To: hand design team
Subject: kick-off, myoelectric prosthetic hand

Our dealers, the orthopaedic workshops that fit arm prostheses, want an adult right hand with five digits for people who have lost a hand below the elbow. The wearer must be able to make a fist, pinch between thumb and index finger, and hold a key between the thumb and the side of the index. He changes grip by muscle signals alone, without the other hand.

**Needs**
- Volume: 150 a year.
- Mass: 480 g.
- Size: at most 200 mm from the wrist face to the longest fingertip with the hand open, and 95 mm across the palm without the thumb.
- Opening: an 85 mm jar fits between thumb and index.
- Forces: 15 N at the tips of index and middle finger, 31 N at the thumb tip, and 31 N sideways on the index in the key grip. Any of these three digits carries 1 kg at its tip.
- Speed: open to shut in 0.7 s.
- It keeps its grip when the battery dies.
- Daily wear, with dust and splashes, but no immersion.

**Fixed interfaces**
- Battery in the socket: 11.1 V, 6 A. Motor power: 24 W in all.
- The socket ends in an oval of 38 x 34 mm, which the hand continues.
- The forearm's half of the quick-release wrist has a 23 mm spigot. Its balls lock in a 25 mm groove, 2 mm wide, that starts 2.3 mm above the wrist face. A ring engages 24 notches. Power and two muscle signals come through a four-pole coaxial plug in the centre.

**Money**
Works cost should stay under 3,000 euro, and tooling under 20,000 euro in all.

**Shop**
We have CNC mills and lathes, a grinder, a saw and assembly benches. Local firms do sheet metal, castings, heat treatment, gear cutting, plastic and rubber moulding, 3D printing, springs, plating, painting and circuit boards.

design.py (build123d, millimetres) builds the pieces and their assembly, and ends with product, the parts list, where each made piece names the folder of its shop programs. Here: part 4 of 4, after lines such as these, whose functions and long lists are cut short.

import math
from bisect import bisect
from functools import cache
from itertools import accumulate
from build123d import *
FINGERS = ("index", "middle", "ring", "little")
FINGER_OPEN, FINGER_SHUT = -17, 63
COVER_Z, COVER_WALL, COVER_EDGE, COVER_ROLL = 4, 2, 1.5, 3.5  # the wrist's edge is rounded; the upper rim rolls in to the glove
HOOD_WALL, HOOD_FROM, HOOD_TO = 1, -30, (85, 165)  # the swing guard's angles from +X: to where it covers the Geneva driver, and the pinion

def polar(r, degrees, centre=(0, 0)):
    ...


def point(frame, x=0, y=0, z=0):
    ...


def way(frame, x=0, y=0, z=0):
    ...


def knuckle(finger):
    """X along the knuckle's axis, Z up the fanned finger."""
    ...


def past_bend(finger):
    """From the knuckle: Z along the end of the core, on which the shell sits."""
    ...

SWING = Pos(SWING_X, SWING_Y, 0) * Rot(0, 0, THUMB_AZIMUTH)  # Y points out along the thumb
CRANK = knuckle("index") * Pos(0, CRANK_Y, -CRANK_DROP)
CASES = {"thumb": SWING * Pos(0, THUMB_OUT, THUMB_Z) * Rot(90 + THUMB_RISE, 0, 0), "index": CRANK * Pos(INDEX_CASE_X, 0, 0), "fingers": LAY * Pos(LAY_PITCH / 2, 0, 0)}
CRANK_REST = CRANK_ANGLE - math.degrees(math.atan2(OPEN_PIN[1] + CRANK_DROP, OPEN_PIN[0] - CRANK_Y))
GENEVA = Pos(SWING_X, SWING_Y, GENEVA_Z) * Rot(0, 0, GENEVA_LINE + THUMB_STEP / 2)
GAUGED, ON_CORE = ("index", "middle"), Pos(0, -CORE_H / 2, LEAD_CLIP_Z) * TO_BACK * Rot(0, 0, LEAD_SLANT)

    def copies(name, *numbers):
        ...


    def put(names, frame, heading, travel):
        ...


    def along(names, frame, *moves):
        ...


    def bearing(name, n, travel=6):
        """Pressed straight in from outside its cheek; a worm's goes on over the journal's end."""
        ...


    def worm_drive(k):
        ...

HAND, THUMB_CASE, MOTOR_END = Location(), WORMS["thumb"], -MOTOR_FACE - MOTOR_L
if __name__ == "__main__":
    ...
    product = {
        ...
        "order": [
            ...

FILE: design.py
            {"group": "index drive", "steps": [{"put": ["Index case-1"]}, bearing("Wheel bearing", 3, 16), bearing("Wheel bearing", 4, 10), bearing("Crank bearing", 1), put("Dowel-1", HAND, (0, 1, 0), 8),
                                               *worm_drive(2), put("Worm wheel-2", CRANK, (0, 1, 0), 20)]},
            {"group": "thumb drive", "steps": [{"put": ["Thumb case-1"]}, bearing("Wheel bearing", 1), bearing("Wheel bearing", 2), *worm_drive(1), put("Worm wheel-1", CASES["thumb"], (0, 1, 0), 20),
                                               put("Strain gauge-1", CASES["thumb"], (0, -1, 0), 5), put("Thumb form-1", CASES["thumb"], (0, 0, -1), 50),
                                               put("Shell screw-6", CASES["thumb"], (-1, 0, 0), 15), put("Shell screw-7", CASES["thumb"], (1, 0, 0), 15)]},
            {"group": "carrier", "steps": [{"put": ["Thumb carrier-1"]}, put("Stop pin-1", SWING, (1, 0, 0), 22)]},
            {"group": "swing", "steps": [{"put": ["Thumb bracket-1"]}, bearing("Flanged bearing", 7, 8), bearing("Flanged bearing", 8, 10), put("Flange bush-3", HAND, (0, 0, -1), 6), put("Flange bush-4", HAND, (0, 0, 1), 6),
                                         put("@carrier", HAND, (0, 1, 0), 25), put("Geneva wheel-1", GENEVA, (1, 0.6, 0), 25), put("Swing shaft-1", HAND, (0, 0, 1), 34),
                                         put(copies("E-clip", 6, 7), SWING, (0, 1, 0), 8), put("Set screw-2", SWING, (0, -1, 0), 8),
                                         put("Geneva driver-1", GENEVA, (1, 0, 0), 15), put("Driver shaft-1", HAND, (0, 0, 1), 17), put("E-clip-5", HAND, (1, 0, 0), 10),
                                         put("Swing guard-1", HAND, (*polar(1, HOOD_FROM + 90), 0), 12)]},
            {"group": "wrist", "steps": [{"put": ["Hand base-1"]}, put("Wrist coupling-1", HAND, (0, 0, -1), 10), put(copies("Wrist screw", 1, 2, 3), HAND, (0, 0, -1), 12), put("Wrist socket-1", HAND, (0, 0, 1), 20)]},
            # Each rubber tip is stretched over its shell's end and bonded
            *({"group": f"{f} end", "steps": [{"put": [f"{f.title()} shell-1"]}, {"put": [f"{f.title()} tip-1"], "in_place": "opened"}]} for f in FINGERS),
            {"put": ["Palm plate-1"]},
            put("@wrist", HAND, (0, 1, 0), 25), *(put(copies("Base screw", *row), HAND, (0, -1, 0), 20) for row in ((1, 2), (3, 4))),
            put("@three fingers", HAND, (0, 1, 0), 20), put(copies("Sunk screw", 1, 2, 3, 4), HAND, (0, -1, 0), 12),
            put("@fingers drive", HAND, (0, -1, 0), 15), put(copies("Long cap screw", 1, 2), HAND, (0, -1, 0), 16),
            put("@index drive", HAND, (0, -1, 0), 22), put(copies("Cap screw", 1, 2, 3), HAND, (0, -1, 0), 12),
            put("@index finger", HAND, (0, 1, 0), 25), put(copies("Long cap screw", 3, 4), HAND, (0, -1, 0), 16),
            # The screw gear's hub lies on the plate, and the crank on the bridge, within the lead-in of the shaft
            put("Screw gear-1", HAND, (0, 1, 0), 15), put("Crank shaft-1", CRANK, (-1, 0, 0), 42), put(copies("E-clip", 1, 2), CRANK, (0, 1, 0), 12),
            put("@swing", HAND, (0, 1, 0), 15), put(copies("Sunk screw", 5, 6, 7), HAND, (0, -1, 0), 12),
            put("@thumb drive", SWING, (0, 1, 0), 20), put("Thumb shaft-1", SWING, (-1, 0, 0), 25), put(copies("E-clip", 3, 4), CASES["thumb"], (0, 1, 0), 10),
            put("Grommet-1", HAND, (0, 1, 0), 8),
            put(copies("Board spacer", 1, 2, 3), HAND, (0, -1, 0), 15), put("Board-1", HAND, (0, -1, 0), 8), put(copies("Board screw", 1, 2, 3), HAND, (0, -1, 0), 8),
            put("Back shell-1", HAND, (0, -1, 0), 22), put(copies("Shell screw", 1, 2, 3), HAND, (0, -1, 0), 20),
            put("Front shell-1", HAND, (0, 1, 0), 22), put(copies("Shell screw", 4, 5), HAND, (0, 1, 0), 20),
            # The glove's parts are bonded off the hand, and it is rolled on as one skin
            *({"put": [part], "in_place": "opened"} for part in ("Palm glove-1", "Thumb bellows-1", "Thumb glove-1", *(f"{f.title()} sleeve-1" for f in FINGERS))),
            *(put(f"@{f} end", knuckle(f) * past_bend(f), (0, 0, 1), 25) for f in ("little", "ring")),
            put("@middle end", knuckle("middle") * past_bend("middle"), (0, 0, 1), 25), put(copies("Shell pin", 3, 4), knuckle("middle"), (-1, 0, 0), 14),
            put("@index end", knuckle("index") * past_bend("index"), (0, 0, 1), 25), put(copies("Shell pin", 1, 2), knuckle("index"), (-1, 0, 0), 14),
            {**along("Palm cover-1", HAND, (-1, 2, -5), (-15, 23, 21), (-8, 5, 13), (-10, 8, 18), (0, 45, 0)), "turn": {"at": [-20, -2, COVER_Z], "axis": [-1, 0, 24], "angle": 14}},  # hooked over the thumb, then swung shut
            put("Back cover-1", HAND, (0, -1, 0), 30),
        ],
        "show": [
            {"move": {"index crank": round(CRANK_REST), "ring knuckle": FINGER_OPEN, "thumb flexion": -25}, "seconds": 0.8},
            {"move": {"index crank": round(CRANK_REST + 36)}, "seconds": 0.7},
            {"move": {"index crank": round(CRANK_REST + 64), "ring knuckle": 27, "thumb flexion": -7}, "seconds": 0.8},
            {"move": {"index crank": round(CRANK_REST + 36), "ring knuckle": 0, "thumb flexion": -25}, "seconds": 0.7},
            {"move": {"index crank": 0}, "seconds": 0.8},
            {"move": {"index crank": round(CRANK_REST - 73), "ring knuckle": 48}, "seconds": 0.8},
            {"move": {"thumb flexion": 6}, "seconds": 0.6},
            {"move": {"index crank": 0, "ring knuckle": 0, "thumb flexion": 0}, "seconds": 0.9},
        ],
        "stands": False,
        "mounted": ["Wrist coupling-1"],
        "spec": {"grams": 480, "volts": 11.1, "watts": 24,
                 "loads": [{"on": "Thumb form-1", "newtons": 31, "way": way(SWING, 0, 1, -0.5), "at": point(SWING, 0, 56, 116)},
                           *({"on": f"{f.title()} shell-1", "newtons": 15, "way": way(knuckle(f), 0, -0.6, 0.8), "at": point(knuckle(f), 0, 58, 45)} for f in GAUGED),
                           {"on": "Index shell-1", "newtons": 31, "way": way(knuckle("index"), 1), "at": point(knuckle("index"), -7, 27, 33)}]},  # the key grip
    }
